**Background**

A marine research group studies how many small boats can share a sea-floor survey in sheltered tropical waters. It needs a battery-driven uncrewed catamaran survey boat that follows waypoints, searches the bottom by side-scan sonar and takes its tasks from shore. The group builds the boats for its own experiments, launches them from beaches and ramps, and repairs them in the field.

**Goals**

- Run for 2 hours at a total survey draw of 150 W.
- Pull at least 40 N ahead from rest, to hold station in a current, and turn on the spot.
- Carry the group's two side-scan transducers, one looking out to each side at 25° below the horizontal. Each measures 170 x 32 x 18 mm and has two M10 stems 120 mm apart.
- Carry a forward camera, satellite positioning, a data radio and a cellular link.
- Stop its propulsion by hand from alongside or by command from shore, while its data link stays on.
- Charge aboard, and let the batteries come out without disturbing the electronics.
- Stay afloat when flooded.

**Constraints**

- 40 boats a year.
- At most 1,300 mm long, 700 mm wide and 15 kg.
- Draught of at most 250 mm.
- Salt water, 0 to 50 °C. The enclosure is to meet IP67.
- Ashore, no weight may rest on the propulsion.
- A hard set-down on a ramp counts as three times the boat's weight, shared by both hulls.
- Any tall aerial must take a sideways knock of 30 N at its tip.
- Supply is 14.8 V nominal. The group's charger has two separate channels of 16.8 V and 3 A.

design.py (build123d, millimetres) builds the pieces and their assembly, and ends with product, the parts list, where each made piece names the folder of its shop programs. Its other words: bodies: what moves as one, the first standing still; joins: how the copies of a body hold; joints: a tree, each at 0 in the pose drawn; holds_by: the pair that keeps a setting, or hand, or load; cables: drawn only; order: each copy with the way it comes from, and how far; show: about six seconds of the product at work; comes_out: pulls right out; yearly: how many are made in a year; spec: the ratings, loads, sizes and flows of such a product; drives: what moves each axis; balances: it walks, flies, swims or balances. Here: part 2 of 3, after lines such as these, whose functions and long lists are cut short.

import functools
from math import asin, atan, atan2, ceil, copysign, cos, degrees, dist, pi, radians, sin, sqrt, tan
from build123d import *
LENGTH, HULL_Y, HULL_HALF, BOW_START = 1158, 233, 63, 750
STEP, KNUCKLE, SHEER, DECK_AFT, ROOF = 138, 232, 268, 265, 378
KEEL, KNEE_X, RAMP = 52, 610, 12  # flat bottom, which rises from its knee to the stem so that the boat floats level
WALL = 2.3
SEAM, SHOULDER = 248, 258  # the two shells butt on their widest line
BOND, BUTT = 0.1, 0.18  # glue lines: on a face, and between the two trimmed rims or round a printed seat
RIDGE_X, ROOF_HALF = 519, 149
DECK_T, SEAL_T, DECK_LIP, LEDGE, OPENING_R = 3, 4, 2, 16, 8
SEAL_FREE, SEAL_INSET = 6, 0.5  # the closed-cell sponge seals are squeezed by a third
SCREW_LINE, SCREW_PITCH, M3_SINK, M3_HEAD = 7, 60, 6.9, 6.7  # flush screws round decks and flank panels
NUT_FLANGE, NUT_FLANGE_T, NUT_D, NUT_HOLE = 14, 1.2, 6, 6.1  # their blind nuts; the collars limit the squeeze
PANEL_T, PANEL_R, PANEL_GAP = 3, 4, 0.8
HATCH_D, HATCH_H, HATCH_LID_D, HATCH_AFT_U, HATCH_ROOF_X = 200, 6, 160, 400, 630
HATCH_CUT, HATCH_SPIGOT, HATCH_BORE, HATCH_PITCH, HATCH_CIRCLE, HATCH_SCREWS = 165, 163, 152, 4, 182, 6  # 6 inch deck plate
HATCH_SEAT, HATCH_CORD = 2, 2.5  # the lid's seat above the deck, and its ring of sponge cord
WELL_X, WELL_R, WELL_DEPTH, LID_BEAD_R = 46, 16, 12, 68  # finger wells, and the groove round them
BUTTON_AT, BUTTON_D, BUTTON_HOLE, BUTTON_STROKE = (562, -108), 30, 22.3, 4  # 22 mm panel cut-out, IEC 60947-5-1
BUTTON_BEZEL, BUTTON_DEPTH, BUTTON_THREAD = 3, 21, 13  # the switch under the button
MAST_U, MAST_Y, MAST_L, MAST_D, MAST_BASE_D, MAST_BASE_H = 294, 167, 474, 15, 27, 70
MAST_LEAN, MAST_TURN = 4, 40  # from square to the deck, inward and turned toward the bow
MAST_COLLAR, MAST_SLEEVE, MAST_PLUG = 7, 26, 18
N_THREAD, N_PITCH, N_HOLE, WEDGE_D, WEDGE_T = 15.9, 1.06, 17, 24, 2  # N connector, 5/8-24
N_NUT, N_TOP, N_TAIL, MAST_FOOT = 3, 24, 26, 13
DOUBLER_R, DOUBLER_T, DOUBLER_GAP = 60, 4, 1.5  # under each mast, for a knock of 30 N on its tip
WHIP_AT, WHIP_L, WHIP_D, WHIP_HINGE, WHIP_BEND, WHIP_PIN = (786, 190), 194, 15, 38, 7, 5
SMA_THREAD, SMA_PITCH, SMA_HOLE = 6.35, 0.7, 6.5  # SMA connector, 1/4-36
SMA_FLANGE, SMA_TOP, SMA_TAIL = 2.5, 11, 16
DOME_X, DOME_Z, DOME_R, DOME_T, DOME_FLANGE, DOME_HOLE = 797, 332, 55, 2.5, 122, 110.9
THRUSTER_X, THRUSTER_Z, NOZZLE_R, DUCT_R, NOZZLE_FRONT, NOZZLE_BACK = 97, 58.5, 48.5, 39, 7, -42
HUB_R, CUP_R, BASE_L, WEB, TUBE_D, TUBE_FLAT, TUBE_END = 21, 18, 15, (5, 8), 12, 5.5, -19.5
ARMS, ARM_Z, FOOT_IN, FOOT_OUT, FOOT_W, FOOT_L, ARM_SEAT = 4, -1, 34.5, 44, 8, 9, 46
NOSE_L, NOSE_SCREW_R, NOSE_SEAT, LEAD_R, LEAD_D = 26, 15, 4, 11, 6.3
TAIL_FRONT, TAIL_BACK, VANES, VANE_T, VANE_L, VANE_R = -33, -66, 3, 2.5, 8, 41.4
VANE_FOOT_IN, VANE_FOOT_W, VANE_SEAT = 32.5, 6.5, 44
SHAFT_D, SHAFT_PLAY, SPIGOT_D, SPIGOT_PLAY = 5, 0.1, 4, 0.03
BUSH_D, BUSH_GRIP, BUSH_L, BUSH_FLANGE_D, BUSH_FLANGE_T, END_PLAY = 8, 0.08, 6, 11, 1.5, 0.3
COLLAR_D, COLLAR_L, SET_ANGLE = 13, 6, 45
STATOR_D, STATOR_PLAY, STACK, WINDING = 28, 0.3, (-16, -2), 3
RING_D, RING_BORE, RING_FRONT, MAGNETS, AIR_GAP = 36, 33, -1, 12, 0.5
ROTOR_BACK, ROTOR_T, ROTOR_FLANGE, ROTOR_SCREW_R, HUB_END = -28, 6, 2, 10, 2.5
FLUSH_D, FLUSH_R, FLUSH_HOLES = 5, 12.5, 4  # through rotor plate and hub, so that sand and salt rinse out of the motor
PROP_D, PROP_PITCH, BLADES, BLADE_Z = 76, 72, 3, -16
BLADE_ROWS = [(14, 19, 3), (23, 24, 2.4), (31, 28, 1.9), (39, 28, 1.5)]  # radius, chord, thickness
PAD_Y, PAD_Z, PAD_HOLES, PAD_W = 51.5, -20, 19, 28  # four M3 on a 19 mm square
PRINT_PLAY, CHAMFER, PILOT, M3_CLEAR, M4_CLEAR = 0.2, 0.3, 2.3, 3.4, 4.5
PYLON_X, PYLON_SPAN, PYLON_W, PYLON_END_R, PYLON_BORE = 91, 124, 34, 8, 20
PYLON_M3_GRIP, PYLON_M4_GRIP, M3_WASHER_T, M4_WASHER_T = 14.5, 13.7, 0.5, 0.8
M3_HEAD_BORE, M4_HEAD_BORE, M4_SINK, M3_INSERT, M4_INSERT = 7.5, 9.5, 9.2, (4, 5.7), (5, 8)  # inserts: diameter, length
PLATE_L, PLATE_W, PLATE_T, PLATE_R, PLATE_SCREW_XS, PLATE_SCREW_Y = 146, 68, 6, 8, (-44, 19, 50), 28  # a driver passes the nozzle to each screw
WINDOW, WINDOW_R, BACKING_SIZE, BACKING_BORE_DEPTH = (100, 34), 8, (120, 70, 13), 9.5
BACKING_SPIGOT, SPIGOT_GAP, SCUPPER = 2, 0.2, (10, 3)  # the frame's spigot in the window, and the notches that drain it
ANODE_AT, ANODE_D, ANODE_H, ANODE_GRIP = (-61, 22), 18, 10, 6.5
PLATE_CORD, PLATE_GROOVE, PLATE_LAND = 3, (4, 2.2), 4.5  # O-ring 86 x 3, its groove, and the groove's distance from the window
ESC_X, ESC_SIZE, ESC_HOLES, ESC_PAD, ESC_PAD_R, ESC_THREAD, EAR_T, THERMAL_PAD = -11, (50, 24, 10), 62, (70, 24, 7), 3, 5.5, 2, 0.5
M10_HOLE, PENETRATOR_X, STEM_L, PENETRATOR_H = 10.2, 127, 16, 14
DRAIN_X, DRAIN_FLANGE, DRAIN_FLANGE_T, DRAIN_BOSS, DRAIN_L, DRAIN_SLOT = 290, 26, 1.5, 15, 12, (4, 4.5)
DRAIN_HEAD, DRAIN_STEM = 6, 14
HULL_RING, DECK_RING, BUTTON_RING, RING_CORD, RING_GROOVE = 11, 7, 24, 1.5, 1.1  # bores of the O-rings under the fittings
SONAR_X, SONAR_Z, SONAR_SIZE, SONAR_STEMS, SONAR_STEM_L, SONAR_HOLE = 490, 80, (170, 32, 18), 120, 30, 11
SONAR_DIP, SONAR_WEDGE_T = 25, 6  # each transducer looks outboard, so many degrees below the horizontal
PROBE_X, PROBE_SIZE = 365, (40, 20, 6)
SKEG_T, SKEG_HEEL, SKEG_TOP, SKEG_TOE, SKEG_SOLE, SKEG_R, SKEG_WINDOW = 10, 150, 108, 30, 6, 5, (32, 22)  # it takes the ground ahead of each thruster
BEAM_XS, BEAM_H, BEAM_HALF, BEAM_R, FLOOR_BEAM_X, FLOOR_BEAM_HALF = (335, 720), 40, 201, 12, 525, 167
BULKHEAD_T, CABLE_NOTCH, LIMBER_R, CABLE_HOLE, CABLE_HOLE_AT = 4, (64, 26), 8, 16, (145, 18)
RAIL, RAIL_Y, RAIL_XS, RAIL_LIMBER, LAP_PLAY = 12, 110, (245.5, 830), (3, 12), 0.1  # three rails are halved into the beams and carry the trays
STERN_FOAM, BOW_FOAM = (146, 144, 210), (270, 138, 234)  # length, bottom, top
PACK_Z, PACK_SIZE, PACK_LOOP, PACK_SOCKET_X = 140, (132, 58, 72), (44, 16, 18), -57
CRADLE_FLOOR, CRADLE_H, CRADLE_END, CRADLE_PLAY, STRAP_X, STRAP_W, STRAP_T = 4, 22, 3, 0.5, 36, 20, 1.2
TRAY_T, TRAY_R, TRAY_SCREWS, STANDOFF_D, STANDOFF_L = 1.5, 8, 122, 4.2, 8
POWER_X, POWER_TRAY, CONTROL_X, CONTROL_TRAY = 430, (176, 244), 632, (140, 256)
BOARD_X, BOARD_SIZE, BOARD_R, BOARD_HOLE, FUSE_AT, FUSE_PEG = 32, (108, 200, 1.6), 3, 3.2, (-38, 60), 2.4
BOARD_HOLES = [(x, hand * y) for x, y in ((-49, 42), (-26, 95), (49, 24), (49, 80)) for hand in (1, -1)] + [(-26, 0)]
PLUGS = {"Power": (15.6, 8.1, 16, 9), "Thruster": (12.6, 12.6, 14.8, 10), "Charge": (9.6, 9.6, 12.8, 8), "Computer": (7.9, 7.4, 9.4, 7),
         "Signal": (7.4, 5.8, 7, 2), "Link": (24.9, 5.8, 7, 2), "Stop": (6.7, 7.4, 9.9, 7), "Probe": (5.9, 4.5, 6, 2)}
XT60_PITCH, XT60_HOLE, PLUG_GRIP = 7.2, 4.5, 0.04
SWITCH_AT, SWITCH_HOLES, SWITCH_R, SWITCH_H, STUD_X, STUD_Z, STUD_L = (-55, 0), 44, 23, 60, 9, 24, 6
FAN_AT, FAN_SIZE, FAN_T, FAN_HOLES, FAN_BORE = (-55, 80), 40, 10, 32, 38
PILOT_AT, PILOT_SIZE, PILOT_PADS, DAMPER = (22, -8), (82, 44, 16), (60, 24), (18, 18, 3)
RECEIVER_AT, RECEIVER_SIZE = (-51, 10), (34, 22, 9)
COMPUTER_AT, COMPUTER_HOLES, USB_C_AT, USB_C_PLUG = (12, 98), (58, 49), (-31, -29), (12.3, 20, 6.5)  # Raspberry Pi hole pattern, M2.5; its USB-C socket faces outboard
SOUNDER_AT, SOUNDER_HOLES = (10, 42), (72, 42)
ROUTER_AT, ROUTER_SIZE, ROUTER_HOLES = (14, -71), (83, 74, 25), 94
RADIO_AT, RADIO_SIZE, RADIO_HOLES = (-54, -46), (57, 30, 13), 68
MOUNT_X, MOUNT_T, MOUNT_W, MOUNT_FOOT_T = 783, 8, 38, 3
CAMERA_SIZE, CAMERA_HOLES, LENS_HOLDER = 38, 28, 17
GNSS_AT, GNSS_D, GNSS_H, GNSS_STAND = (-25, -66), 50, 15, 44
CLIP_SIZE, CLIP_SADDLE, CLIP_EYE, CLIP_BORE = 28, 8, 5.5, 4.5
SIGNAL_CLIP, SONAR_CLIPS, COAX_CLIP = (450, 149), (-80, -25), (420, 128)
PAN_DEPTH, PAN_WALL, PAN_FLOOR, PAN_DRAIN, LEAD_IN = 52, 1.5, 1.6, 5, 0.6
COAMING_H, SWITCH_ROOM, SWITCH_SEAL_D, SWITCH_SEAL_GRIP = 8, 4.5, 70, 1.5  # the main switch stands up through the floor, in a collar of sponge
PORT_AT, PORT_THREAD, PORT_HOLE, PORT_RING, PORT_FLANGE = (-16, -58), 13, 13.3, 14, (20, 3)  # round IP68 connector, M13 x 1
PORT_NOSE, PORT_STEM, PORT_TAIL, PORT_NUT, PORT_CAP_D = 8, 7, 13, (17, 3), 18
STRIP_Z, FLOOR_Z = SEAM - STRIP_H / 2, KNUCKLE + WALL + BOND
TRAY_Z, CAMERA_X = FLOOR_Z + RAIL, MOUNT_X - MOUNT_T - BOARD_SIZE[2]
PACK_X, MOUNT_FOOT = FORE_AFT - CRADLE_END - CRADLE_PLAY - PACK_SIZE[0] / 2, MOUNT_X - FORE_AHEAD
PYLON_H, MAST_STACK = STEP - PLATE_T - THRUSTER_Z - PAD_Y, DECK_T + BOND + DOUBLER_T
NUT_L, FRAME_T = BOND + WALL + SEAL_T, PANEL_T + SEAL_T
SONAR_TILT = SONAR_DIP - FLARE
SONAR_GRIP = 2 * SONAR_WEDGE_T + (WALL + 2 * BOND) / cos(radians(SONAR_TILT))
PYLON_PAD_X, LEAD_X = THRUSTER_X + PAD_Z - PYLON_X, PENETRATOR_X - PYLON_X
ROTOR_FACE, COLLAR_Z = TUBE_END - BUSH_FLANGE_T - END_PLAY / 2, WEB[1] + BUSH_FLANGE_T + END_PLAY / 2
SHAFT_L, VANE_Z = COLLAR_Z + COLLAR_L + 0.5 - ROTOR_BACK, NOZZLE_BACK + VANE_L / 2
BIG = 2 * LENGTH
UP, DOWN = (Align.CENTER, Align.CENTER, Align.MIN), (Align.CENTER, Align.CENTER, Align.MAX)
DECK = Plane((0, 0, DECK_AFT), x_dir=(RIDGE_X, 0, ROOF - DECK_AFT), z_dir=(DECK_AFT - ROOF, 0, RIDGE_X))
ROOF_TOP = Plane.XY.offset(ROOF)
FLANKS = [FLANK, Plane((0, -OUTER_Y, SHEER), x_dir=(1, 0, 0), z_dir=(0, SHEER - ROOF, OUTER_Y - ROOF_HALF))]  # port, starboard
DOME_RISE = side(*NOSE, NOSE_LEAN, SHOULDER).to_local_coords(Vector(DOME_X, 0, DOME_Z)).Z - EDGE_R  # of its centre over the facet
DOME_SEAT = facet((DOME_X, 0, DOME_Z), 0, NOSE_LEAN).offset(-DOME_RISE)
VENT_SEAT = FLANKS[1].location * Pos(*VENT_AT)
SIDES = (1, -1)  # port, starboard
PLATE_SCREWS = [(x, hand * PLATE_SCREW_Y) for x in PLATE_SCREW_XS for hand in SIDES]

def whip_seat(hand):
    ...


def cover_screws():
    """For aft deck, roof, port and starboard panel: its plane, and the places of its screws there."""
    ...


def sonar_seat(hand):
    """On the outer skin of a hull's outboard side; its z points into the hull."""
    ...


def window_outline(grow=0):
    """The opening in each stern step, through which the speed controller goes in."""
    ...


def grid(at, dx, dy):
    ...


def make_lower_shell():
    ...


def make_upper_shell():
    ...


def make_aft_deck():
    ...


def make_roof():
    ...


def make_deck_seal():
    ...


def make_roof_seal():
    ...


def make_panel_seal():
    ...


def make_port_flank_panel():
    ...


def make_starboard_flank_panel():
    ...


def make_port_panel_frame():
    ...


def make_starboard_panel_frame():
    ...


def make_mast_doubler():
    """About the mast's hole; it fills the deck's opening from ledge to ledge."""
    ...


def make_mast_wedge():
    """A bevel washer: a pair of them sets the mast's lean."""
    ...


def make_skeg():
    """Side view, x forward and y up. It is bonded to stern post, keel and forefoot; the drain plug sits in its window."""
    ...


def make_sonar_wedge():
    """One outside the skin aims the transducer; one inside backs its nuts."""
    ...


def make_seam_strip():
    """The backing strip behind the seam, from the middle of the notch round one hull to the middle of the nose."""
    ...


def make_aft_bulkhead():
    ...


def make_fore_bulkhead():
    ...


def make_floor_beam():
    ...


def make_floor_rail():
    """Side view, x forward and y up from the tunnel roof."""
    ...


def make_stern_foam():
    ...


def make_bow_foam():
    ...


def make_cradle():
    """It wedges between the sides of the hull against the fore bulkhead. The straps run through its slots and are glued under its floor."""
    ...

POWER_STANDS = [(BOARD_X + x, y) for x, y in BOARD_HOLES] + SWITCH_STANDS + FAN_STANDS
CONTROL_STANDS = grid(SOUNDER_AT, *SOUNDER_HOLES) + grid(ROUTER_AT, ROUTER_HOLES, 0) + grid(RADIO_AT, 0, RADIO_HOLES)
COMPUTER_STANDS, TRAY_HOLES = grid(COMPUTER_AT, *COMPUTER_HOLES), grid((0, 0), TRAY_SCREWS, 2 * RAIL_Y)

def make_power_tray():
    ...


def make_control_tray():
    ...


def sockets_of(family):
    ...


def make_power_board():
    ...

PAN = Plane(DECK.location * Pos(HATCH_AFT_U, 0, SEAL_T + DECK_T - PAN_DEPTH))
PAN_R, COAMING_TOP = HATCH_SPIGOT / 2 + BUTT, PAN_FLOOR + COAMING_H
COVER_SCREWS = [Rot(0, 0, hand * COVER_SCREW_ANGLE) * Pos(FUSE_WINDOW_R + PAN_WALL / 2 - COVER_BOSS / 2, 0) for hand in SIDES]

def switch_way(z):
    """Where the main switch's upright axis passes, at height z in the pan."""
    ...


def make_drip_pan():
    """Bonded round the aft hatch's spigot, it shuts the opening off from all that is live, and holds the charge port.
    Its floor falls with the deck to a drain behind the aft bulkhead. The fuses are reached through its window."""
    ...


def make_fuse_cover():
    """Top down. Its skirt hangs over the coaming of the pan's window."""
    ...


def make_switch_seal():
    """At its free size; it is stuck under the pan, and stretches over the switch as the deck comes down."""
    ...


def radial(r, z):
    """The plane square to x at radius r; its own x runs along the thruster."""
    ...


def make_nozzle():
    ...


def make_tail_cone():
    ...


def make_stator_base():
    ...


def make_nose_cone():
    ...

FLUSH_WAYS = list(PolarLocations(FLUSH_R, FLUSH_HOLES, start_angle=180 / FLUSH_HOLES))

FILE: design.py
def propeller(hand):
    back = ROTOR_BACK - HUB_END
    with BuildPart() as blade:
        for r, chord, thick in BLADE_ROWS:
            with BuildSketch(radial(r, BLADE_Z)):
                SlotOverall(chord, thick, rotation=-hand * (90 - degrees(atan(PROP_PITCH / (2 * pi * r)))))
        loft()
        Cylinder(PROP_D / 2, BIG, mode=Mode.INTERSECT)
    with BuildPart() as prop:
        with Locations((0, 0, back)):
            Cylinder(HUB_R, RING_FRONT - back, align=UP)
        chamfer(prop.edges().sort_by(Axis.Z)[0], 0.8)
        with PolarLocations(0, BLADES):
            add(blade.part)
        with Locations((0, 0, ROTOR_BACK)):
            Cylinder(RING_D / 2 + PRINT_PLAY, -ROTOR_BACK, align=UP, mode=Mode.SUBTRACT)
            with PolarLocations(ROTOR_SCREW_R, 2):
                Cylinder(M3_CLEAR / 2, HUB_END, align=DOWN, mode=Mode.SUBTRACT)
            with Locations(*FLUSH_WAYS):
                Cylinder(FLUSH_D / 2, HUB_END, align=DOWN, mode=Mode.SUBTRACT)
    return prop.part


def make_right_hand_propeller():
    return propeller(1)


def make_left_hand_propeller():
    return propeller(-1)


def turned(profile):
    """A round piece about z from its half section (r, z)."""
    with BuildPart() as piece:
        with BuildSketch(Plane.XZ):
            Polygon(*profile, align=None)
        revolve(axis=Axis.Z)
    return piece.part


ROTOR_SEAT_D = RING_BORE - 0.06
ROTOR_L = ROTOR_FACE - ROTOR_BACK
# Half sections of the turned pieces, from the end that is cut first.
ROTOR_PROFILE = [(BUSH_FLANGE_D / 2, ROTOR_L), (BUSH_FLANGE_D / 2, ROTOR_T), (ROTOR_SEAT_D / 2 - CHAMFER, ROTOR_T), (ROTOR_SEAT_D / 2, ROTOR_T - CHAMFER),
                 (ROTOR_SEAT_D / 2, ROTOR_FLANGE), (RING_D / 2, ROTOR_FLANGE), (RING_D / 2, 0)]
SHAFT_PROFILE = [((SPIGOT_D - SPIGOT_PLAY) / 2 - CHAMFER, 0), ((SPIGOT_D - SPIGOT_PLAY) / 2, 2 * CHAMFER), ((SPIGOT_D - SPIGOT_PLAY) / 2, ROTOR_L),
                 ((SHAFT_D - SHAFT_PLAY) / 2, ROTOR_L), ((SHAFT_D - SHAFT_PLAY) / 2, SHAFT_L - CHAMFER), ((SHAFT_D - SHAFT_PLAY) / 2 - CHAMFER, SHAFT_L)]
BUSH_PROFILE = [((BUSH_D + BUSH_GRIP) / 2 - CHAMFER, BUSH_L), ((BUSH_D + BUSH_GRIP) / 2, BUSH_L - 2 * CHAMFER), ((BUSH_D + BUSH_GRIP) / 2, 0),
                (BUSH_FLANGE_D / 2, 0), (BUSH_FLANGE_D / 2, -BUSH_FLANGE_T)]
COLLAR_PROFILE = [(COLLAR_D / 2 - CHAMFER, COLLAR_L), (COLLAR_D / 2, COLLAR_L - CHAMFER), (COLLAR_D / 2, 0)]


def bored(profile, d):
    return turned([(d / 2, profile[0][1]), *profile, (d / 2, profile[-1][1])])


def make_rotor_plate():
    with BuildPart() as plate:
        add(bored(ROTOR_PROFILE, SPIGOT_D))
        with PolarLocations(ROTOR_SCREW_R, 2):
            Cylinder(3 / 2, ROTOR_T, align=UP, mode=Mode.SUBTRACT)  # M3
        with Locations(*FLUSH_WAYS):
            Cylinder(FLUSH_D / 2, ROTOR_T, align=UP, mode=Mode.SUBTRACT)
    return plate.part


def make_rotor_shaft():
    return bored(SHAFT_PROFILE, 0)


def make_sleeve_bearing():
    return bored(BUSH_PROFILE, SHAFT_D)


def make_shaft_collar():
    with BuildPart() as collar:
        add(bored(COLLAR_PROFILE, SHAFT_D))
        with Locations(radial(0, COLLAR_L / 2).location):
            Cylinder(3 / 2, COLLAR_D, align=UP, mode=Mode.SUBTRACT)  # M3
    return collar.part


def pylon_outline():
    """Two flanks of one radius, tangent to the round ends."""
    reach, half = PYLON_SPAN / 2 + 2, PYLON_W / 2
    flank = PYLON_END_R + (reach**2 + (half - PYLON_END_R) ** 2) / (2 * (half - PYLON_END_R))
    turn = asin(reach / (flank - PYLON_END_R))
    x, y = reach + PYLON_END_R * sin(turn), PYLON_END_R * cos(turn)
    with BuildSketch() as outline:
        with BuildLine():
            for way in SIDES:
                ThreePointArc((way * x, way * y), (0, way * half), (-way * x, way * y))
                ThreePointArc((way * x, -way * y), (way * (reach + PYLON_END_R), 0), (way * x, way * y))
        make_face()
    return outline.sketch


PYLON_M3, PYLON_M4, ESC_EARS = grid((PYLON_PAD_X, 0), PAD_HOLES, PAD_HOLES), grid((0, 0), PYLON_SPAN, 0), grid((ESC_X, 0), ESC_HOLES, 0)


def make_pylon():
    outline = pylon_outline()
    with BuildPart() as pylon:
        with BuildSketch():
            add(outline)
        extrude(amount=PYLON_H)
        with Locations((LEAD_X, 0)):  # room for the penetrator and the motor lead
            Cylinder(PYLON_BORE / 2, PYLON_H, align=UP, mode=Mode.SUBTRACT)
        with Locations(Plane.XY.offset(PYLON_H)), Locations(*PYLON_M3):
            CounterBoreHole(M3_CLEAR / 2, M3_HEAD_BORE / 2, PYLON_H - PYLON_M3_GRIP)
        with Locations(Rot(180, 0, 0)), Locations(*PYLON_M4):
            CounterBoreHole(M4_CLEAR / 2, M4_HEAD_BORE / 2, PYLON_H - PYLON_M4_GRIP)
    return pylon.part


def make_heat_plate():
    """It shuts the window in the stern step from outside and is cooled by the sea. Thruster and controller come off with it."""
    with BuildPart() as plate:
        with BuildSketch():
            RectangleRounded(PLATE_L, PLATE_W, PLATE_R)
        extrude(amount=-PLATE_T)
        with BuildSketch(), Locations((ESC_X, 0)):
            RectangleRounded(*ESC_PAD[:2], ESC_PAD_R)
        extrude(amount=ESC_PAD[2])
        with BuildSketch():
            for way, mode in zip(SIDES, (Mode.ADD, Mode.SUBTRACT)):
                grow = PLATE_LAND + way * PLATE_GROOVE[0] / 2
                RectangleRounded(WINDOW[0] + 2 * grow, WINDOW[1] + 2 * grow, WINDOW_R + grow, mode=mode)
        extrude(amount=-PLATE_GROOVE[1], mode=Mode.SUBTRACT)
        with Locations(*PYLON_M4, ANODE_AT):
            Hole(4 / 2)  # M4, outside the O-ring
        with Locations((LEAD_X, 0)):
            Hole(M10_HOLE / 2)
        with Locations(Pos(0, 0, -PLATE_T) * Rot(180, 0, 0)), Locations(*PLATE_SCREWS):
            CounterSinkHole(M4_CLEAR / 2, M4_SINK / 2, counter_sink_angle=90)
        with Locations(*[(*ear, ESC_PAD[2]) for ear in ESC_EARS]):
            Cylinder(3 / 2, ESC_THREAD, align=DOWN, mode=Mode.SUBTRACT)  # M3, blind so that no water passes
            Cylinder(2.5 / 2, ESC_THREAD + 1.5, align=DOWN, mode=Mode.SUBTRACT)
    return plate.part


def make_backing_frame():
    """Bonded inside with its spigot in the window; its holes are blind, so the plate's screws let no water in.
    What leaks past the plate runs off through the scuppers to the leak probe, well under the speed controller."""
    spigot, opening = window_outline(-SPIGOT_GAP), window_outline(-BACKING_SPIGOT)
    with BuildPart() as frame:
        with BuildSketch():
            RectangleRounded(*BACKING_SIZE[:2], PLATE_R)
        extrude(amount=BACKING_SIZE[2])
        extrude(spigot, amount=-BACKING_SPIGOT)
        extrude(opening, amount=BACKING_SIZE[2], both=True, mode=Mode.SUBTRACT)
        Box(BACKING_SIZE[0], SCUPPER[0], 2 * SCUPPER[1], mode=Mode.SUBTRACT)
        with Locations(*PLATE_SCREWS):
            Cylinder(M4_INSERT[0] / 2, BACKING_BORE_DEPTH, align=UP, mode=Mode.SUBTRACT)
    return frame.part


def make_drain_socket():
    """Its slot lets the last of the bilge water into the bore."""
    with BuildPart() as drain:
        Cylinder(DRAIN_FLANGE / 2, DRAIN_FLANGE_T, align=UP)
        Cylinder(DRAIN_BOSS / 2, DRAIN_L, align=UP)
        Cylinder(10 / 2, DRAIN_L, align=UP, mode=Mode.SUBTRACT)  # M10
        Box(DRAIN_FLANGE, *DRAIN_SLOT, align=UP, mode=Mode.SUBTRACT)
    return drain.part


# ---------------------------------------------------------------- standard parts
def screw(d, length, head_d, head_h, crown):
    return turned([(0, -length), (d / 2, -length), (d / 2, 0), (head_d / 2, 0), (head_d / 2, head_h * (1 - crown)), (head_d / 2 * (1 - crown * 0.7), head_h), (0, head_h)])


def countersunk(d, length, head_d):
    return turned([(0, -length), (d / 2, -length), (d / 2, (d - head_d) / 2), (head_d / 2, 0), (0, 0)])


def sleeve(outside, bore, z0, z1):
    return turned([(bore / 2, z0), (outside / 2, z0), (outside / 2, z1), (bore / 2, z1)])


def nut(flats, d, height):
    with BuildPart() as part:
        with BuildSketch():
            RegularPolygon(flats / 2, 6, major_radius=False)
            Circle(d / 2, mode=Mode.SUBTRACT)
        extrude(amount=height)
    return part.part


def make_blind_nut():
    """Its flange is bonded under a ledge, and the cover is screwed down on to its collar."""
    return turned([(0, -NUT_FLANGE_T), (NUT_FLANGE / 2, -NUT_FLANGE_T), (NUT_FLANGE / 2, 0), (NUT_D / 2, 0), (NUT_D / 2, NUT_L), (3 / 2, NUT_L), (3 / 2, 0), (0, 0)])


def make_anode():
    return turned([(M4_CLEAR / 2, 0), (ANODE_D / 2, 0), (ANODE_D / 2, ANODE_H - 3), (ANODE_D / 2 - 3, ANODE_H), (4, ANODE_H), (4, ANODE_GRIP), (M4_CLEAR / 2, ANODE_GRIP)])


def o_ring(bore, cord=RING_CORD):
    with BuildPart() as ring:
        Torus(bore / 2 + cord / 2, cord / 2)
    return ring.part


def make_plate_o_ring():
    path = window_outline(PLATE_LAND).wire()
    with BuildPart() as ring:
        with BuildSketch(Plane(path @ 0, z_dir=path % 0)):
            Circle(PLATE_CORD / 2)
        sweep(path=path)
    return ring.part


def make_cable_clip():
    """The cable runs along x."""
    with BuildPart() as clip:
        Box(CLIP_SIZE, CLIP_SIZE, 1.5, align=UP)
        Box(CLIP_SADDLE, CLIP_BORE + 3, CLIP_EYE + CLIP_BORE / 2 + 1.5, align=UP)
        with Locations((0, 0, CLIP_EYE)):
            Cylinder(CLIP_BORE / 2, CLIP_SIZE, rotation=(0, 90, 0), mode=Mode.SUBTRACT)
            Box(CLIP_SIZE, 1.5, CLIP_SIZE, align=UP, mode=Mode.SUBTRACT)
    return clip.part


def grooved(fitting, bore, way, *places):
    """A fitting with O-ring grooves in its sealing face z = 0; its head lies on the side way."""
    groove = sleeve(bore + 2 * RING_CORD + 0.8, bore - 0.2, *sorted((0, way * RING_GROOVE)))
    with BuildPart() as part:
        add(fitting)
        with Locations(*places or [(0, 0)]):
            add(groove, mode=Mode.SUBTRACT)
    return part.part


# ---------------------------------------------------------------- bought deck fittings
HATCH_GROOVE = 0.7 * HATCH_CORD
HATCH_SCREW_Z = HATCH_H - 0.2


def make_hatch_ring():
    r, lid, bore, spigot = HATCH_D / 2, HATCH_LID_D / 2 + 0.6, HATCH_BORE / 2, HATCH_SPIGOT / 2
    with BuildPart() as ring:
        add(turned([(bore, -14), (spigot, -14), (spigot, 0), (r, 0), (r, 2), (r - 3.5, HATCH_H), (lid, HATCH_H), (lid, HATCH_SEAT),
                    (bore + 3.4, HATCH_SEAT), (bore + 3.4, HATCH_SEAT - HATCH_GROOVE), (bore, HATCH_SEAT - HATCH_GROOVE)]))
        fillet(ring.edges().filter_by(GeomType.CIRCLE).filter_by(lambda e: e.radius > r - 4 and e.center().Z > 1), 2.5)
        with Locations((0, 0, HATCH_H)), PolarLocations(HATCH_CIRCLE / 2, HATCH_SCREWS, start_angle=30):
            CounterSinkHole(M4_CLEAR / 2, 4.7, counter_sink_angle=90)
    return ring.part


def make_hatch_lid():
    r, bore, top = HATCH_LID_D / 2, HATCH_BORE / 2, HATCH_H + 1
    with BuildPart() as lid:
        add(turned([(0, top), (r - 8, top), (r, HATCH_H), (r, HATCH_SEAT), (bore, HATCH_SEAT), (bore, -12), (0, -12)]))
        with Locations(*[(hand * WELL_X, 0, top) for hand in SIDES]):
            Cylinder(WELL_R, WELL_DEPTH, align=DOWN, mode=Mode.SUBTRACT)
        fillet(lid.edges().filter_by(lambda e: abs(e.center().Z - top + WELL_DEPTH) < BOND), 4)
        with Locations((0, 0, top)):
            Torus(LID_BEAD_R, 1, mode=Mode.SUBTRACT)
    return lid.part


def make_stop_switch():
    with BuildPart() as switch:
        add(turned([(0, -BUTTON_DEPTH), (10.5, -BUTTON_DEPTH), (10.5, -BUTTON_THREAD), (11, -BUTTON_THREAD), (11, 0), (17, 0), (17, BUTTON_BEZEL - 1), (16, BUTTON_BEZEL), (0, BUTTON_BEZEL)]))
        with Locations((0, 0, BUTTON_BEZEL)):
            Cylinder(7, 12, align=DOWN, mode=Mode.SUBTRACT)
    return grooved(switch.part, BUTTON_RING, 1)


def make_stop_button():
    skirt = BUTTON_BEZEL + BUTTON_STROKE
    with BuildPart() as button:
        add(turned([(0, -4), (6.9, -4), (6.9, skirt), (BUTTON_D / 2, skirt), (BUTTON_D / 2 - 1, skirt + 13), (0, skirt + 13)]))
        fillet(button.edges().sort_by(Axis.Z)[-1], 2.5)
    return button.part


MAST_GRIP = MAST_STACK / 2 / cos(radians(MAST_LEAN)) + WEDGE_T * cos(radians(MAST_LEAN))  # from the middle of deck and doubler


def make_n_socket():
    with BuildPart() as socket:
        add(turned([(0, -N_TAIL), (3, -N_TAIL), (3, 10 - N_TAIL), (6, 10 - N_TAIL), (6, -MAST_GRIP - 1), (N_THREAD / 2, -MAST_GRIP - 1), (N_THREAD / 2, N_TOP), (0, N_TOP)]))
        with Locations((0, 0, -MAST_GRIP - 4)):
            add(nut(20, 6, 4))
    return socket.part


MAST_NECK = MAST_BASE_H - MAST_COLLAR


def make_mast_base():
    r, floor = MAST_BASE_D / 2, MAST_NECK - MAST_PLUG
    return turned([(0, N_TOP), (N_THREAD / 2, N_TOP), (N_THREAD / 2, MAST_FOOT), (r - 1, MAST_FOOT), (r, MAST_FOOT + 1), (r, MAST_NECK), (MAST_D / 2, MAST_NECK), (MAST_D / 2, floor), (0, floor)])


def make_mast_rod():
    with BuildPart() as rod:
        with Locations((0, 0, MAST_NECK)):  # the black collar
            Cylinder(MAST_BASE_D / 2, MAST_COLLAR, align=UP)
        chamfer(rod.edges().sort_by(Axis.Z)[-1], 3)
        with Locations((0, 0, MAST_NECK - MAST_PLUG)):
            Cylinder(MAST_D / 2, MAST_L - MAST_NECK + MAST_PLUG, align=UP)
        fillet(rod.edges().sort_by(Axis.Z)[-1], 4)
    return rod.part


def make_sma_socket():
    r = SMA_THREAD / 2
    body = turned([(0, -SMA_TAIL), (2, -SMA_TAIL), (2, -9), (r, -9), (r, 0), (10, 0), (10, SMA_FLANGE - 1), (9, SMA_FLANGE), (r, SMA_FLANGE), (r, SMA_TOP), (0, SMA_TOP)])
    return grooved(body, DECK_RING, 1)


def make_short_antenna():
    r = WHIP_D / 2
    with BuildPart() as blade:
        Cone(r - 1, r - 0.3, 12, align=UP)
        with Locations((0, 0, 12)):
            Cylinder(r - 0.3, WHIP_L - WHIP_HINGE - 12, align=UP)
        fillet(blade.edges().sort_by(Axis.Z)[-1], 2)
    with BuildPart() as antenna:
        add(turned([(0, SMA_TOP), (SMA_THREAD / 2, SMA_TOP), (SMA_THREAD / 2, SMA_FLANGE + 1), (r, SMA_FLANGE + 1), (r, WHIP_HINGE - 10), (r - 2, WHIP_HINGE - 6), (r - 2, WHIP_HINGE), (0, WHIP_HINGE)]))
        with Locations((0, 0, WHIP_HINGE)):  # the swivel
            Sphere(r)
            Cylinder(WHIP_PIN / 2, WHIP_D + 1, rotation=(90, 0, 0))
            add(blade.part, rotation=(0, WHIP_BEND, 0))
    return antenna.part


def make_vent():
    return grooved(turned([(0, -9), (3, -9), (3, 0), (6, 0), (6, 3), (4.5, 5), (0, 5)]), DECK_RING, 1)


def make_dome():
    """About its seat, the outer face of the facet; the flange is bonded inside."""
    back = -WALL - BOND
    with BuildPart() as dome:
        with BuildSketch(Plane.XZ):
            with BuildLine():
                outer = CenterArc((0, DOME_RISE), DOME_R, 0, 90)
                inner = CenterArc((0, DOME_RISE), DOME_R - DOME_T, 0, 90)
                Line(outer @ 1, inner @ 1)
                Polyline(outer @ 0, (DOME_R, back), (DOME_FLANGE / 2, back), (DOME_FLANGE / 2, back - DOME_T), (DOME_R - DOME_T, back - DOME_T), inner @ 0)
            make_face()
        revolve(axis=Axis.Z)
    return dome.part


# ---------------------------------------------------------------- bought units inside
def make_stator():
    (back, front), r = STACK, STATOR_D / 2
    with BuildPart() as stator:
        add(turned([(0, back - WINDING), (r - 2.5, back - WINDING), (r - 1, back), (r, back), (r, front), (r - 1, front), (r - 1, front + WINDING), (0, front + WINDING)]))
        with BuildSketch(Plane.XY.offset(back)):  # slots between the nine teeth
            with PolarLocations(r, 9):
                Rectangle(1.6, 1.6)
        extrude(amount=front - back, mode=Mode.SUBTRACT)
        with BuildSketch():
            Circle((TUBE_D + STATOR_PLAY) / 2)
            split(bisect_by=Plane.YZ.offset(TUBE_FLAT + STATOR_PLAY / 2), keep=Keep.BOTTOM)
        extrude(amount=BIG, both=True, mode=Mode.SUBTRACT)
    return stator.part


def make_magnet_ring():
    """Epoxy fills the gaps between the magnets, and covers them and the ring; the air gap is measured over it."""
    with BuildPart() as ring:
        add(sleeve(RING_D, RING_BORE, ROTOR_BACK + ROTOR_FLANGE, RING_FRONT))
        with BuildSketch(Plane.XY.offset(STACK[0])):
            Circle(RING_BORE / 2 + 0.5)
            Circle(STATOR_D / 2 + AIR_GAP, mode=Mode.SUBTRACT)
        extrude(amount=STACK[1] - STACK[0])
    return ring.part


def case(size, ears=(), ear_t=EAR_T, lift=0):
    """A unit's case on z = 0, with ears for M3 screws."""
    with BuildPart() as unit:
        with BuildSketch(Plane.XY.offset(lift)):
            RectangleRounded(*size[:2], 3)
        extrude(amount=size[2] - lift)
        chamfer(unit.edges().group_by(Axis.Z)[-1], 1)
        if ears:
            with BuildSketch():
                with Locations(*[(x - copysign(3, x), y) for x, y in ears]):
                    RectangleRounded(15, 11, 3)
                with Locations(*ears):
                    Circle(M3_CLEAR / 2, mode=Mode.SUBTRACT)
                Rectangle(size[0] - 1, size[1], mode=Mode.SUBTRACT)
            extrude(amount=ear_t)
    return unit.part


def card(size, holes, hole_d, blocks):
    """A bought circuit board with its largest parts (x, y, length, width, height)."""
    with BuildPart() as board:
        with BuildSketch():
            RectangleRounded(*size, 3)
            with Locations(*holes):
                Circle(hole_d / 2, mode=Mode.SUBTRACT)
        extrude(amount=BOARD_SIZE[2])
        for x, y, *box in blocks:
            with Locations((x, y, BOARD_SIZE[2])):
                Box(*box, align=UP)
    return board.part


USB_C_SHELL, USB_C_SOCKET = (8.3, 6, 2.5), Pos(*USB_C_AT, BOARD_SIZE[2] + 1.6)


def make_computer():
    blocks = [(34, 18, 21, 16, 13.5), (36, 0, 17, 14, 16), (36, -18, 17, 14, 16), (-10, 24.5, 51, 5, 8.5), (-12, 2, 18, 18, 9), (USB_C_AT[0], USB_C_AT[1] + 3.75, 9, 7.5, 3.2), (-4, -25, 8, 7, 3.2)]
    board = card((85, 56), grid((-10, 0), *COMPUTER_HOLES), 2.7, blocks)
    with BuildPart() as computer:
        add(board)
        with Locations(USB_C_SOCKET):
            Box(USB_C_SHELL[0], 2 * USB_C_SHELL[1] + 1, USB_C_SHELL[2], mode=Mode.SUBTRACT)
    return computer.part


def make_sonar_board():
    return card([v + 8 for v in SOUNDER_HOLES], grid((0, 0), *SOUNDER_HOLES), 3.2, [(-32, 0, 10, 26, 10), (32, 0, 10, 26, 10), (-10, 0, 22, 22, 10), (14, 0, 14, 14, 2)])


def make_camera():
    """Along z from the back of its board."""
    with BuildPart() as camera:
        add(card((CAMERA_SIZE, CAMERA_SIZE), grid((0, 0), CAMERA_HOLES, CAMERA_HOLES), 3.2, [(0, 0, LENS_HOLDER, LENS_HOLDER, 9)]))
        Cylinder(7, DOME_X - CAMERA_X, align=UP)
    return camera.part


def make_main_switch():
    with BuildPart() as switch:
        with BuildSketch():
            RectangleRounded(SWITCH_HOLES + 10, SWITCH_HOLES + 10, 5)
            with GridLocations(SWITCH_HOLES, SWITCH_HOLES, 2, 2):
                Circle(M3_CLEAR / 2, mode=Mode.SUBTRACT)
        extrude(amount=EAR_T)
        Cylinder(SWITCH_R, SWITCH_H, align=UP)
        chamfer(switch.edges().sort_by(Axis.Z)[-1], 2 * SWITCH_SEAL_GRIP)
        with Locations((0, 0, SWITCH_H)):
            add(turned([(0, 0), (6, 0), (6, -6), (9, -6), (9, -10.2), (0, -10.2)]), mode=Mode.SUBTRACT)
        with Locations((0, 0, STUD_Z)), GridLocations(2 * STUD_X, 2 * SWITCH_R, 2, 2):  # the studs of one pole on each side
            Cylinder(3, 2 * STUD_L, rotation=(90, 0, 0))
    return switch.part


def make_switch_knob():
    with BuildPart() as knob:
        add(turned([(0, -10), (8.9, -10), (8.9, -6.1), (5.9, -6.1), (5.9, 0), (18, 0), (17, 5), (0, 5)]))
        with BuildSketch():
            SlotOverall(34, 9)
        extrude(amount=18)
    return knob.part


PORT_TOP = PORT_FLANGE[1] + PORT_NOSE


def make_charge_port():
    r, (flange, thick) = PORT_THREAD / 2, PORT_FLANGE
    with BuildPart() as port:
        add(turned([(0, -PORT_TAIL), (r - 2, -PORT_TAIL), (r - 2, -PORT_STEM), (r, -PORT_STEM), (r, 0), (flange / 2, 0), (flange / 2, thick), (r, thick), (r, PORT_TOP), (0, PORT_TOP)]))
        with Locations((0, 0, PORT_TOP)), PolarLocations(r / 2, 4):  # its contacts are sunk
            Cylinder(0.8, PORT_NOSE, align=DOWN, mode=Mode.SUBTRACT)
    return grooved(port.part, PORT_RING, 1)


def make_charge_cap():
    r, foot = PORT_CAP_D / 2, PORT_FLANGE[1] + 1
    return turned([(0, PORT_TOP), (PORT_THREAD / 2, PORT_TOP), (PORT_THREAD / 2, foot), (r, foot), (r, PORT_TOP + 2), (r - 1, PORT_TOP + 3), (0, PORT_TOP + 3)])


def make_fan():
    with BuildPart() as fan:
        with BuildSketch():
            RectangleRounded(FAN_SIZE, FAN_SIZE, 3)
            Circle(FAN_BORE / 2, mode=Mode.SUBTRACT)
            with GridLocations(FAN_HOLES, FAN_HOLES, 2, 2):
                Circle(M3_CLEAR / 2, mode=Mode.SUBTRACT)
        extrude(amount=FAN_T)
        Cylinder(10, FAN_T - 1, align=UP)
        with PolarLocations(0, 2, angular_range=180):
            Box(FAN_SIZE - 1, 2, 1.5, align=UP)
        with PolarLocations(13.5, 7), Locations((0, 0, FAN_T / 2 + 0.5)):
            Box(9, 8, 0.8, rotation=(35, 0, 0))
    return fan.part


def keyed(length, width):
    """A plug's outline: two cut corners let it in one way only."""
    with BuildSketch() as outline:
        Rectangle(length, width)
        chamfer(outline.vertices().group_by(Axis.X)[-1], width / 4)
    return outline.sketch


def socket(family):
    length, width, height, _ = PLUGS[family]
    outside, inside = keyed(length, width), keyed(length - 1.6, width - 1.6)
    with BuildPart() as shroud:
        extrude(outside, amount=height)
        extrude(inside.moved(Pos(0, 0, height)), amount=-height * 0.6, mode=Mode.SUBTRACT)
    return shroud.part


def plug(family):
    length, width, height, grip = PLUGS[family]
    outside, inside = keyed(length, width), keyed(length - 1.6 + PLUG_GRIP, width - 1.6 + PLUG_GRIP)
    with BuildPart() as body:
        extrude(outside.moved(Pos(0, 0, height)), amount=grip)
        extrude(inside.moved(Pos(0, 0, height)), amount=-height * 0.55)
    return body.part


def make_usb_c_plug():
    """From the mouth of its socket, along -y."""
    with BuildPart() as body:
        with BuildSketch(Plane.XZ):
            RectangleRounded(USB_C_PLUG[0], USB_C_PLUG[2], 2.5)
        extrude(amount=USB_C_PLUG[1])
        Box(USB_C_SHELL[0] + PLUG_GRIP, 2 * USB_C_SHELL[1], USB_C_SHELL[2] + PLUG_GRIP)
    return body.part


def make_battery_pack():
    """With its pull loop and its own socket."""
    body, shroud, (length, width, height) = case(PACK_SIZE), socket("Power"), PACK_LOOP
    with BuildPart() as pack:
        add(body)
        with BuildSketch(Plane.XZ):
            with Locations((0, PACK_SIZE[2] + height / 2 - STRAP_T)):
                SlotOverall(length, height)
                SlotOverall(length - 2 * STRAP_T, height - 2 * STRAP_T, mode=Mode.SUBTRACT)
        extrude(amount=width / 2, both=True)
        with Locations(PACK_SOCKET):
            add(shroud)
    return pack.part


PACK_SOCKET = Pos(PACK_SOCKET_X, 0, PACK_SIZE[2]) * Rot(0, 0, 90)


def make_penetrator():
    with BuildPart() as body:
        add(turned([(LEAD_D / 2, -PENETRATOR_H), (6, -PENETRATOR_H), (6, 0), (5, 0), (5, STEM_L), (LEAD_D / 2, STEM_L)]))
        with Locations((0, 0, -7)):
            add(nut(16, 8, 7))
    return grooved(body.part, HULL_RING, -1)


def make_drain_plug():
    with BuildPart() as drain:
        add(turned([(0, -2), (10, -2), (10, 0), (5, 0), (5, DRAIN_STEM), (0, DRAIN_STEM)]))
        with BuildSketch():
            RegularPolygon(13 / 2, 6, major_radius=False)
        extrude(amount=-DRAIN_HEAD)
    return grooved(drain.part, HULL_RING, -1)


def make_transducer():
    with BuildPart() as transducer:
        with BuildSketch():
            SlotOverall(*SONAR_SIZE[:2])
        extrude(amount=-SONAR_SIZE[2])
        fillet(transducer.edges().group_by(Axis.Z)[0], 10)
        with GridLocations(SONAR_STEMS, 0, 2, 1):
            Cylinder(10 / 2, SONAR_STEM_L, align=UP)
    return grooved(transducer.part, HULL_RING, -1, *grid((0, 0), SONAR_STEMS, 0))


def make_strap():
    width, height = PACK_SIZE[1], PACK_SIZE[2] + CRADLE_FLOOR
    with BuildPart() as strap:
        with BuildSketch(Plane.YZ):
            with Locations((0, height / 2)):
                RectangleRounded(width + 2 * STRAP_T, height + 2 * STRAP_T, STRAP_T)
                Rectangle(width, height, mode=Mode.SUBTRACT)
            with Locations((0, height + 1.5 * STRAP_T)):  # hook and loop lap
                Rectangle(width - 10, STRAP_T)
        extrude(amount=STRAP_W / 2, both=True)
    return strap.part


# ---------------------------------------------------------------- places
FLIP = Rot(180, 0, 0)
HULLS = [Pos(0, hand * HULL_Y, 0) for hand in SIDES]
THRUSTERS = [Plane((THRUSTER_X, hand * HULL_Y, THRUSTER_Z), x_dir=(0, 1, 0), z_dir=(1, 0, 0)).location for hand in SIDES]
PYLONS = [hull * Pos(PYLON_X, 0, THRUSTER_Z + PAD_Y) for hull in HULLS]
PLATES = [hull * Pos(PYLON_X, 0, STEP) for hull in HULLS]
BACKINGS, ESCS, PENETRATORS = ([plate * Pos(*spot) for plate in PLATES] for spot in ((0, 0, WALL + BOND), (ESC_X, 0, ESC_PAD[2]), (LEAD_X, 0, -PLATE_T)))
ANODES = [plate * Pos(*ANODE_AT, -PLATE_T) * FLIP for plate in PLATES]

DRAINS, PROBES = ([hull * Pos(x, 0, KEEL) for hull in HULLS] for x in (DRAIN_X, PROBE_X))
SONARS = [sonar_seat(hand) * Rot(-SONAR_TILT, 0, 0) * Pos(0, 0, -SONAR_WEDGE_T - BOND / cos(radians(SONAR_TILT))) for hand in SIDES]
STEMS = [sonar * Pos(*stem) for sonar in SONARS for stem in grid((0, 0), SONAR_STEMS, 0)]
CRADLES = [hull * Pos(PACK_X, 0, PACK_Z - CRADLE_FLOOR) for hull in HULLS]
PACKS = [cradle * Pos(0, 0, CRADLE_FLOOR) for cradle in CRADLES]
DECKS = [plane.offset(SEAL_T).location for plane in (DECK, ROOF_TOP)]
HATCHES = [deck * Pos(x, 0, DECK_T) for deck, x in zip(DECKS, (HATCH_AFT_U, HATCH_ROOF_X))]
HATCH_HOLES = [hatch * hole for hatch in HATCHES for hole in PolarLocations(HATCH_CIRCLE / 2, HATCH_SCREWS, start_angle=30)]
MAST_HOLES = [DECKS[0] * Pos(MAST_U, hand * MAST_Y, DECK_T - MAST_STACK / 2) * Rot(0, 0, 90 - (90 - MAST_TURN) * hand) for hand in SIDES]
MASTS = [hole * Rot(MAST_LEAN, 0, 0) for hole in MAST_HOLES]
WHIPS = [whip_seat(hand).location for hand in SIDES]
BUTTON = DECKS[1] * Pos(*BUTTON_AT, DECK_T)
TRAYS = [Pos(x, 0, TRAY_Z) for x in (POWER_X, CONTROL_X)]
POWER_TOP, CONTROL_TOP = (tray_at * Pos(0, 0, STANDOFF_L) for tray_at in TRAYS)
BOARD = POWER_TOP * Pos(BOARD_X, 0)
BOARD_TOP = BOARD * Pos(0, 0, BOARD_SIZE[2])
SOCKETS = {family: [BOARD_TOP * place for place in sockets_of(family).values()] for family in PLUGS}
SWITCH, FAN = POWER_TOP * Pos(*SWITCH_AT), POWER_TOP * Pos(*FAN_AT)
FUSE_COVER, CHARGE_PORT = PAN.offset(COAMING_TOP + PAN_FLOOR).location, PAN.location * Pos(*PORT_AT, PAN_FLOOR)
AUTOPILOT, RECEIVER = (TRAYS[1] * Pos(*at, TRAY_T + DAMPER[2]) for at in (PILOT_AT, RECEIVER_AT))
SOUNDER, ROUTER, RADIO = (CONTROL_TOP * Pos(*at) for at in (SOUNDER_AT, ROUTER_AT, RADIO_AT))
COMPUTER = CONTROL_TOP * Pos(*COMPUTER_AT) * Rot(0, 0, 180) * Pos(10, 0)
MOUNT = Pos(MOUNT_X, 0, FLOOR_Z)
CAMERA = Plane((CAMERA_X, 0, DOME_Z), x_dir=(0, 1, 0), z_dir=(1, 0, 0)).location
GNSS = MOUNT * Pos(*GNSS_AT, GNSS_STAND + DAMPER[2])
CLIPS = [*[Pos(SIGNAL_CLIP[0], hand * SIGNAL_CLIP[1], FLOOR_Z) for hand in SIDES],
         *[Plane.YZ.offset(FLOOR_BEAM_X + BULKHEAD_T / 2 + BOND).location * Pos(y, FLOOR_Z + BEAM_H / 2 + 2) for y in SONAR_CLIPS],
         *[DECKS[0] * Pos(COAX_CLIP[0], hand * COAX_CLIP[1], -BOND) * FLIP for hand in SIDES]]
PAD_TOPS = [AUTOPILOT * Pos(*at) for at in grid((0, 0), *PILOT_PADS)] + [RECEIVER, GNSS]


def at(place, x=0, y=0, z=0):
    return (place * Pos(x, y, z)).position


def axis(place, x=0, y=0, z=1):
    return at(place, x, y, z) - at(place)


def foam_place(hull, size, x):
    return hull * Pos(x + copysign(BULKHEAD_T / 2 + BOND + size[0] / 2, x - RIDGE_X), 0, (size[1] + size[2]) / 2)


if __name__ == "__main__":
    tapping_9, tapping_13 = (screw(2.9, length, 5.5, 2.4, 0.45) for length in (9.5, 13))
    m3x6, m3x8, m3x16 = (screw(3, length, 5.7, 1.65, 0.8) for length in (6, 8, 16))
    blind_nut, flush_screw, standoff = make_blind_nut(), countersunk(3, 8, M3_HEAD), sleeve(STANDOFF_D, 3, 0, STANDOFF_L)
    deck_spots, panel_spots = ([plane.location * Pos(*spot) for plane, spots in covers for spot in spots] for covers in (cover_screws()[:2], cover_screws()[2:]))
    sunk = Pos(0, 0, (M3_HEAD - M3_SINK) / 2)
    inside, in_groove = Pos(0, 0, WALL), Pos(0, 0, RING_GROOVE / 2)
    assembly = Compound(children=[
        Location() * make_lower_shell(),  # Lower shell-1
        Location() * make_upper_shell(),  # Upper shell-1
        *[hull * Plane.XZ.offset(-SKEG_T / 2).location * make_skeg() for hull in HULLS],  # Skeg
        *[Pos(0, 0, SEAM) * turn * make_seam_strip() for turn in (Location(), FLIP)],  # Seam strip
        Plane.YZ.offset(BEAM_XS[0] - BULKHEAD_T / 2).location * make_aft_bulkhead(),  # Aft bulkhead-1
        Plane.YZ.offset(BEAM_XS[1] - BULKHEAD_T / 2).location * make_fore_bulkhead(),  # Fore bulkhead-1
        Plane.YZ.offset(FLOOR_BEAM_X - BULKHEAD_T / 2).location * make_floor_beam(),  # Floor beam-1
        *[Pos(0, y, FLOOR_Z) * Plane.XZ.offset(-RAIL / 2).location * make_floor_rail() for y in (RAIL_Y, 0, -RAIL_Y)],  # Floor rail
        *[foam_place(hull, STERN_FOAM, BEAM_XS[0]) * make_stern_foam() for hull in HULLS],  # Stern foam
        *[foam_place(hull, BOW_FOAM, BEAM_XS[1]) * make_bow_foam() for hull in HULLS],  # Bow foam
        DECK.location * make_deck_seal(),  # Deck seal-1
        ROOF_TOP.location * make_roof_seal(),  # Roof seal-1
        DECKS[0] * make_aft_deck(),  # Aft deck-1
        DECKS[1] * make_roof(),  # Roof-1
        *[spot * Pos(0, 0, SEAL_T - NUT_L) * blind_nut for spot in deck_spots],  # Deck nut
        *[spot * Pos(0, 0, SEAL_T + DECK_T) * sunk * flush_screw for spot in deck_spots],  # Deck screw
        FLANKS[0].offset(-PANEL_T).location * make_port_flank_panel(),  # Port flank panel-1
        FLANKS[1].offset(-PANEL_T).location * make_starboard_flank_panel(),  # Starboard flank panel-1
        FLANKS[0].offset(-WALL - FRAME_T).location * make_port_panel_frame(),  # Port panel frame-1
        FLANKS[1].offset(-WALL - FRAME_T).location * make_starboard_panel_frame(),  # Starboard panel frame-1
        FLANKS[0].offset(-FRAME_T).location * make_panel_seal(),  # Panel seal-1
        FLANKS[1].offset(SEAL_FREE - FRAME_T).location * FLIP * make_panel_seal(),  # Panel seal-2
        *[spot * Pos(0, 0, -PANEL_T - NUT_L) * blind_nut for spot in panel_spots],  # Panel nut
        *[spot * sunk * flush_screw for spot in panel_spots],  # Panel screw
        *[hatch * make_hatch_ring() for hatch in HATCHES],  # Hatch ring
        *[hatch * make_hatch_lid() for hatch in HATCHES],  # Hatch lid
        *[hatch * Pos(0, 0, HATCH_SEAT - HATCH_GROOVE / 2) * o_ring(HATCH_BORE + 1, HATCH_CORD) for hatch in HATCHES],  # Lid O-ring
        *[hole * Pos(0, 0, HATCH_SCREW_Z) * countersunk(4, 16, 9) for hole in HATCH_HOLES],  # Hatch screw
        *[hole * Pos(0, 0, -DECK_T) * FLIP * sleeve(9, 4.3, 0, 0.8) for hole in HATCH_HOLES],  # Hatch washer
        *[hole * Pos(0, 0, -DECK_T - 0.8) * FLIP * nut(7, 4, 5) for hole in HATCH_HOLES],  # Hatch nut
        BUTTON * make_stop_switch(),  # Stop switch-1
        BUTTON * make_stop_button(),  # Stop button-1
        BUTTON * in_groove * o_ring(BUTTON_RING),  # Stop switch O-ring-1
        BUTTON * Pos(0, 0, -DECK_T) * FLIP * nut(26, 22, 5),  # Stop switch nut-1
        DECKS[0] * Pos(MAST_U, MAST_Y, -BOND - DOUBLER_T) * make_mast_doubler(),  # Mast doubler-1
        DECKS[0] * Pos(MAST_U, -MAST_Y, -BOND) * FLIP * make_mast_doubler(),  # Mast doubler-2
        *[hole * turn * Pos(0, 0, MAST_STACK / 2) * Rot(0, 0, 180) * make_mast_wedge() for hole in MAST_HOLES for turn in (Location(), FLIP)],  # Mast wedge
        *[mast * make_n_socket() for mast in MASTS],  # N socket
        *[mast * Pos(0, 0, MAST_GRIP) * nut(19, N_THREAD, N_NUT) for mast in MASTS],  # N socket nut
        *[mast * make_mast_base() for mast in MASTS],  # Tall antenna base
        *[mast * make_mast_rod() for mast in MASTS],  # Tall antenna rod
        *[mast * sleeve(MAST_BASE_D + 2, MAST_BASE_D, MAST_NECK - MAST_SLEEVE, MAST_NECK) for mast in MASTS],  # Antenna sleeve
        *[whip * make_sma_socket() for whip in WHIPS],  # SMA socket
        *[whip * FLIP * inside * nut(9, SMA_THREAD, 2.5) for whip in WHIPS],  # SMA nut
        *[whip * make_short_antenna() for whip in WHIPS],  # Short antenna
        VENT_SEAT * make_vent(),  # Vent-1
        VENT_SEAT * FLIP * inside * nut(10, 6, 5.2),  # Vent nut-1
        *[seat * in_groove * o_ring(DECK_RING) for seat in (*WHIPS, VENT_SEAT)],  # Deck O-ring
        DOME_SEAT.location * make_dome(),  # Camera dome-1
        *[unit * make_nozzle() for unit in THRUSTERS],  # Nozzle
        *[unit * make_tail_cone() for unit in THRUSTERS],  # Tail cone
        *[unit * make_stator_base() for unit in THRUSTERS],  # Stator base
        *[unit * make_nose_cone() for unit in THRUSTERS],  # Nose cone
        *[unit * seat * make_sleeve_bearing() for unit in THRUSTERS for seat in (Pos(0, 0, TUBE_END), Pos(0, 0, WEB[1]) * FLIP)],  # Sleeve bearing
        *[unit * make_stator() for unit in THRUSTERS],  # Motor stator
        *[unit * make_magnet_ring() for unit in THRUSTERS],  # Motor rotor
        *[unit * Pos(0, 0, ROTOR_BACK) * make_rotor_plate() for unit in THRUSTERS],  # Rotor plate
        *[unit * Pos(0, 0, ROTOR_BACK) * make_rotor_shaft() for unit in THRUSTERS],  # Rotor shaft
        *[unit * Pos(0, 0, COLLAR_Z) * Rot(0, 0, SET_ANGLE) * make_shaft_collar() for unit in THRUSTERS],  # Shaft collar
        *[unit * Rot(0, 0, SET_ANGLE) * radial((SHAFT_D - SHAFT_PLAY) / 2 + 4, COLLAR_Z + COLLAR_L / 2).location * sleeve(3, 0, -4, 0) for unit in THRUSTERS],  # Collar screw, thread lock
        THRUSTERS[0] * make_left_hand_propeller(),  # Left hand propeller-1
        THRUSTERS[1] * make_right_hand_propeller(),  # Right hand propeller-1
        *[unit * Pos(hand * ROTOR_SCREW_R, 0, ROTOR_BACK - HUB_END) * FLIP * m3x8 for unit in THRUSTERS for hand in SIDES],  # Propeller screw, thread lock
        *[unit * Pos(hand * NOSE_SCREW_R, 0, BASE_L + NOSE_SEAT) * tapping_13 for unit in THRUSTERS for hand in SIDES],  # Nose screw
        *[unit * turn * radial(ARM_SEAT, ARM_Z).location * tapping_9 for unit in THRUSTERS for turn in PolarLocations(0, ARMS)],  # Arm screw
        *[unit * turn * radial(VANE_SEAT, VANE_Z).location * tapping_9 for unit in THRUSTERS for turn in PolarLocations(0, VANES, start_angle=30)],  # Tail screw
        *[pylon * Pos(*hole) * sleeve(M3_INSERT[0], 3, -M3_INSERT[1], 0) for pylon in PYLONS for hole in PYLON_M3],  # Nozzle insert
        *[pylon * make_pylon() for pylon in PYLONS],  # Pylon
        *[pylon * Pos(*hole, PYLON_M3_GRIP) * sleeve(7, 3.2, 0, M3_WASHER_T) for pylon in PYLONS for hole in PYLON_M3],  # Nozzle washer
        *[pylon * Pos(*hole, PYLON_M3_GRIP + M3_WASHER_T) * screw(3, 20, 5.5, 3, 0.1) for pylon in PYLONS for hole in PYLON_M3],  # Nozzle screw, thread lock
        *[pylon * Pos(*hole, PYLON_H - PYLON_M4_GRIP) * FLIP * sleeve(9, 4.3, 0, M4_WASHER_T) for pylon in PYLONS for hole in PYLON_M4],  # Pylon washer
        *[pylon * Pos(*hole, PYLON_H - PYLON_M4_GRIP - M4_WASHER_T) * FLIP * screw(4, 20, 7, 4, 0.1) for pylon in PYLONS for hole in PYLON_M4],  # Pylon screw, thread lock
        *[place * make_anode() for place in ANODES],  # Anode
        *[place * Pos(0, 0, ANODE_GRIP) * screw(4, 12, 7, 4, 0.1) for place in ANODES],  # Anode screw
        *[plate * make_heat_plate() for plate in PLATES],  # Heat plate
        *[plate * Pos(0, 0, -PLATE_GROOVE[1] / 2) * make_plate_o_ring() for plate in PLATES],  # Plate O-ring
        *[plate * Pos(*hole, (M4_SINK - 9) / 2 - PLATE_T) * FLIP * countersunk(4, 16, 9) for plate in PLATES for hole in PLATE_SCREWS],  # Plate screw
        *[frame * make_backing_frame() for frame in BACKINGS],  # Backing frame
        *[frame * Pos(*hole) * FLIP * sleeve(M4_INSERT[0], 4, -M4_INSERT[1], 0) for frame in BACKINGS for hole in PLATE_SCREWS],  # Frame insert
        *[esc * case((ESC_SIZE[0] - 8, ESC_SIZE[1] - 2, THERMAL_PAD + 1.5)).split(Plane.XY.offset(THERMAL_PAD), Keep.BOTTOM) for esc in ESCS],  # Thermal pad
        *[esc * case(ESC_SIZE, grid((0, 0), ESC_HOLES, 0), lift=THERMAL_PAD) for esc in ESCS],  # Speed controller
        *[plate * Pos(*ear, ESC_PAD[2] + EAR_T) * m3x6 for plate in PLATES for ear in ESC_EARS],  # Controller screw, thread lock
        *[place * make_penetrator() for place in PENETRATORS],  # Penetrator
        *[place * make_drain_plug() for place in DRAINS],  # Drain plug
        *[place * Pos(0, 0, WALL + BOND) * make_drain_socket() for place in DRAINS],  # Drain socket
        *[place * make_transducer() for place in SONARS],  # Sonar transducer
        *[stem * FLIP * in_groove * o_ring(HULL_RING) for stem in PENETRATORS + DRAINS + STEMS],  # Hull O-ring
        *[stem * Pos(0, 0, PLATE_T) * nut(16, 10, 8.4) for stem in PENETRATORS],  # Hull nut
        *[place * seat * make_sonar_wedge() for place in SONARS for seat in (Location(), Pos(0, 0, SONAR_GRIP) * FLIP)],  # Sonar wedge
        *[stem * Pos(0, 0, SONAR_GRIP) * sleeve(20, 10.5, 0, 2) for stem in STEMS],  # Sonar washer
        *[stem * Pos(0, 0, SONAR_GRIP + 2) * nut(16, 10, 11.4) for stem in STEMS],  # Sonar nut
        *[place * Pos(0, 0, WALL + BOND) * case(PROBE_SIZE) for place in PROBES],  # Leak probe
        *[place * make_cradle() for place in CRADLES],  # Battery cradle
        *[place * make_battery_pack() for place in PACKS],  # Battery pack
        *[place * Pos(way * STRAP_X, 0) * make_strap() for place in CRADLES for way in SIDES],  # Battery strap
        *[place * Pos(*hole, TRAY_T) * screw(4, 12, 7.6, 2.2, 0.8) for place in TRAYS for hole in TRAY_HOLES],  # Tray screw
        TRAYS[0] * make_power_tray(),  # Power tray-1
        TRAYS[1] * make_control_tray(),  # Control tray-1
        *[place * Pos(*stand) * standoff for place, stands in zip(TRAYS, (POWER_STANDS, CONTROL_STANDS)) for stand in stands],  # Standoff
        *[TRAYS[1] * Pos(*stand) * sleeve(STANDOFF_D, 2.5, 0, STANDOFF_L) for stand in COMPUTER_STANDS],  # Computer standoff
        BOARD * make_power_board(),  # Power board-1
        *[place * socket("Power") for place in SOCKETS["Power"]],  # Power socket
        *[place * plug("Power") for place in SOCKETS["Power"] + [pack * PACK_SOCKET for pack in PACKS]],  # Power plug
        *[place * socket("Thruster") for place in SOCKETS["Thruster"]],  # Thruster socket
        *[place * plug("Thruster") for place in SOCKETS["Thruster"]],  # Thruster plug
        *[place * socket("Charge") for place in SOCKETS["Charge"]],  # Charge socket
        *[place * plug("Charge") for place in SOCKETS["Charge"]],  # Charge plug
        *[place * socket("Computer") for place in SOCKETS["Computer"]],  # Computer socket
        *[place * plug("Computer") for place in SOCKETS["Computer"]],  # Computer plug
        *[place * socket("Signal") for place in SOCKETS["Signal"]],  # Signal socket
        *[place * plug("Signal") for place in SOCKETS["Signal"]],  # Signal plug
        *[place * socket("Link") for place in SOCKETS["Link"]],  # Link socket
        *[place * plug("Link") for place in SOCKETS["Link"]],  # Link plug
        *[place * socket("Stop") for place in SOCKETS["Stop"]],  # Stop socket
        *[place * plug("Stop") for place in SOCKETS["Stop"]],  # Stop plug
        *[place * socket("Probe") for place in SOCKETS["Probe"]],  # Probe socket
        *[place * plug("Probe") for place in SOCKETS["Probe"]],  # Probe plug
        *[BOARD_TOP * Pos(*hole) * m3x6 for hole in BOARD_HOLES],  # Board screw
        SWITCH * make_main_switch(),  # Main switch-1
        SWITCH * Pos(0, 0, SWITCH_H) * make_switch_knob(),  # Main switch knob-1
        PAN.location * make_drip_pan(),  # Drip pan-1
        PAN.offset(-SEAL_FREE).location * switch_way(-SEAL_FREE / 2) * make_switch_seal(),  # Switch seal-1
        *[PAN.offset(COAMING_TOP).location * boss * sleeve(M3_INSERT[0], 3, -M3_INSERT[1], 0) for boss in COVER_SCREWS],  # Pan insert
        FUSE_COVER * FLIP * make_fuse_cover(),  # Fuse cover-1
        *[FUSE_COVER * boss * screw(3, 6, 12, 2.5, 0.1) for boss in COVER_SCREWS],  # Thumb screw
        CHARGE_PORT * make_charge_port(),  # Charge port-1
        CHARGE_PORT * in_groove * o_ring(PORT_RING),  # Charge port O-ring-1
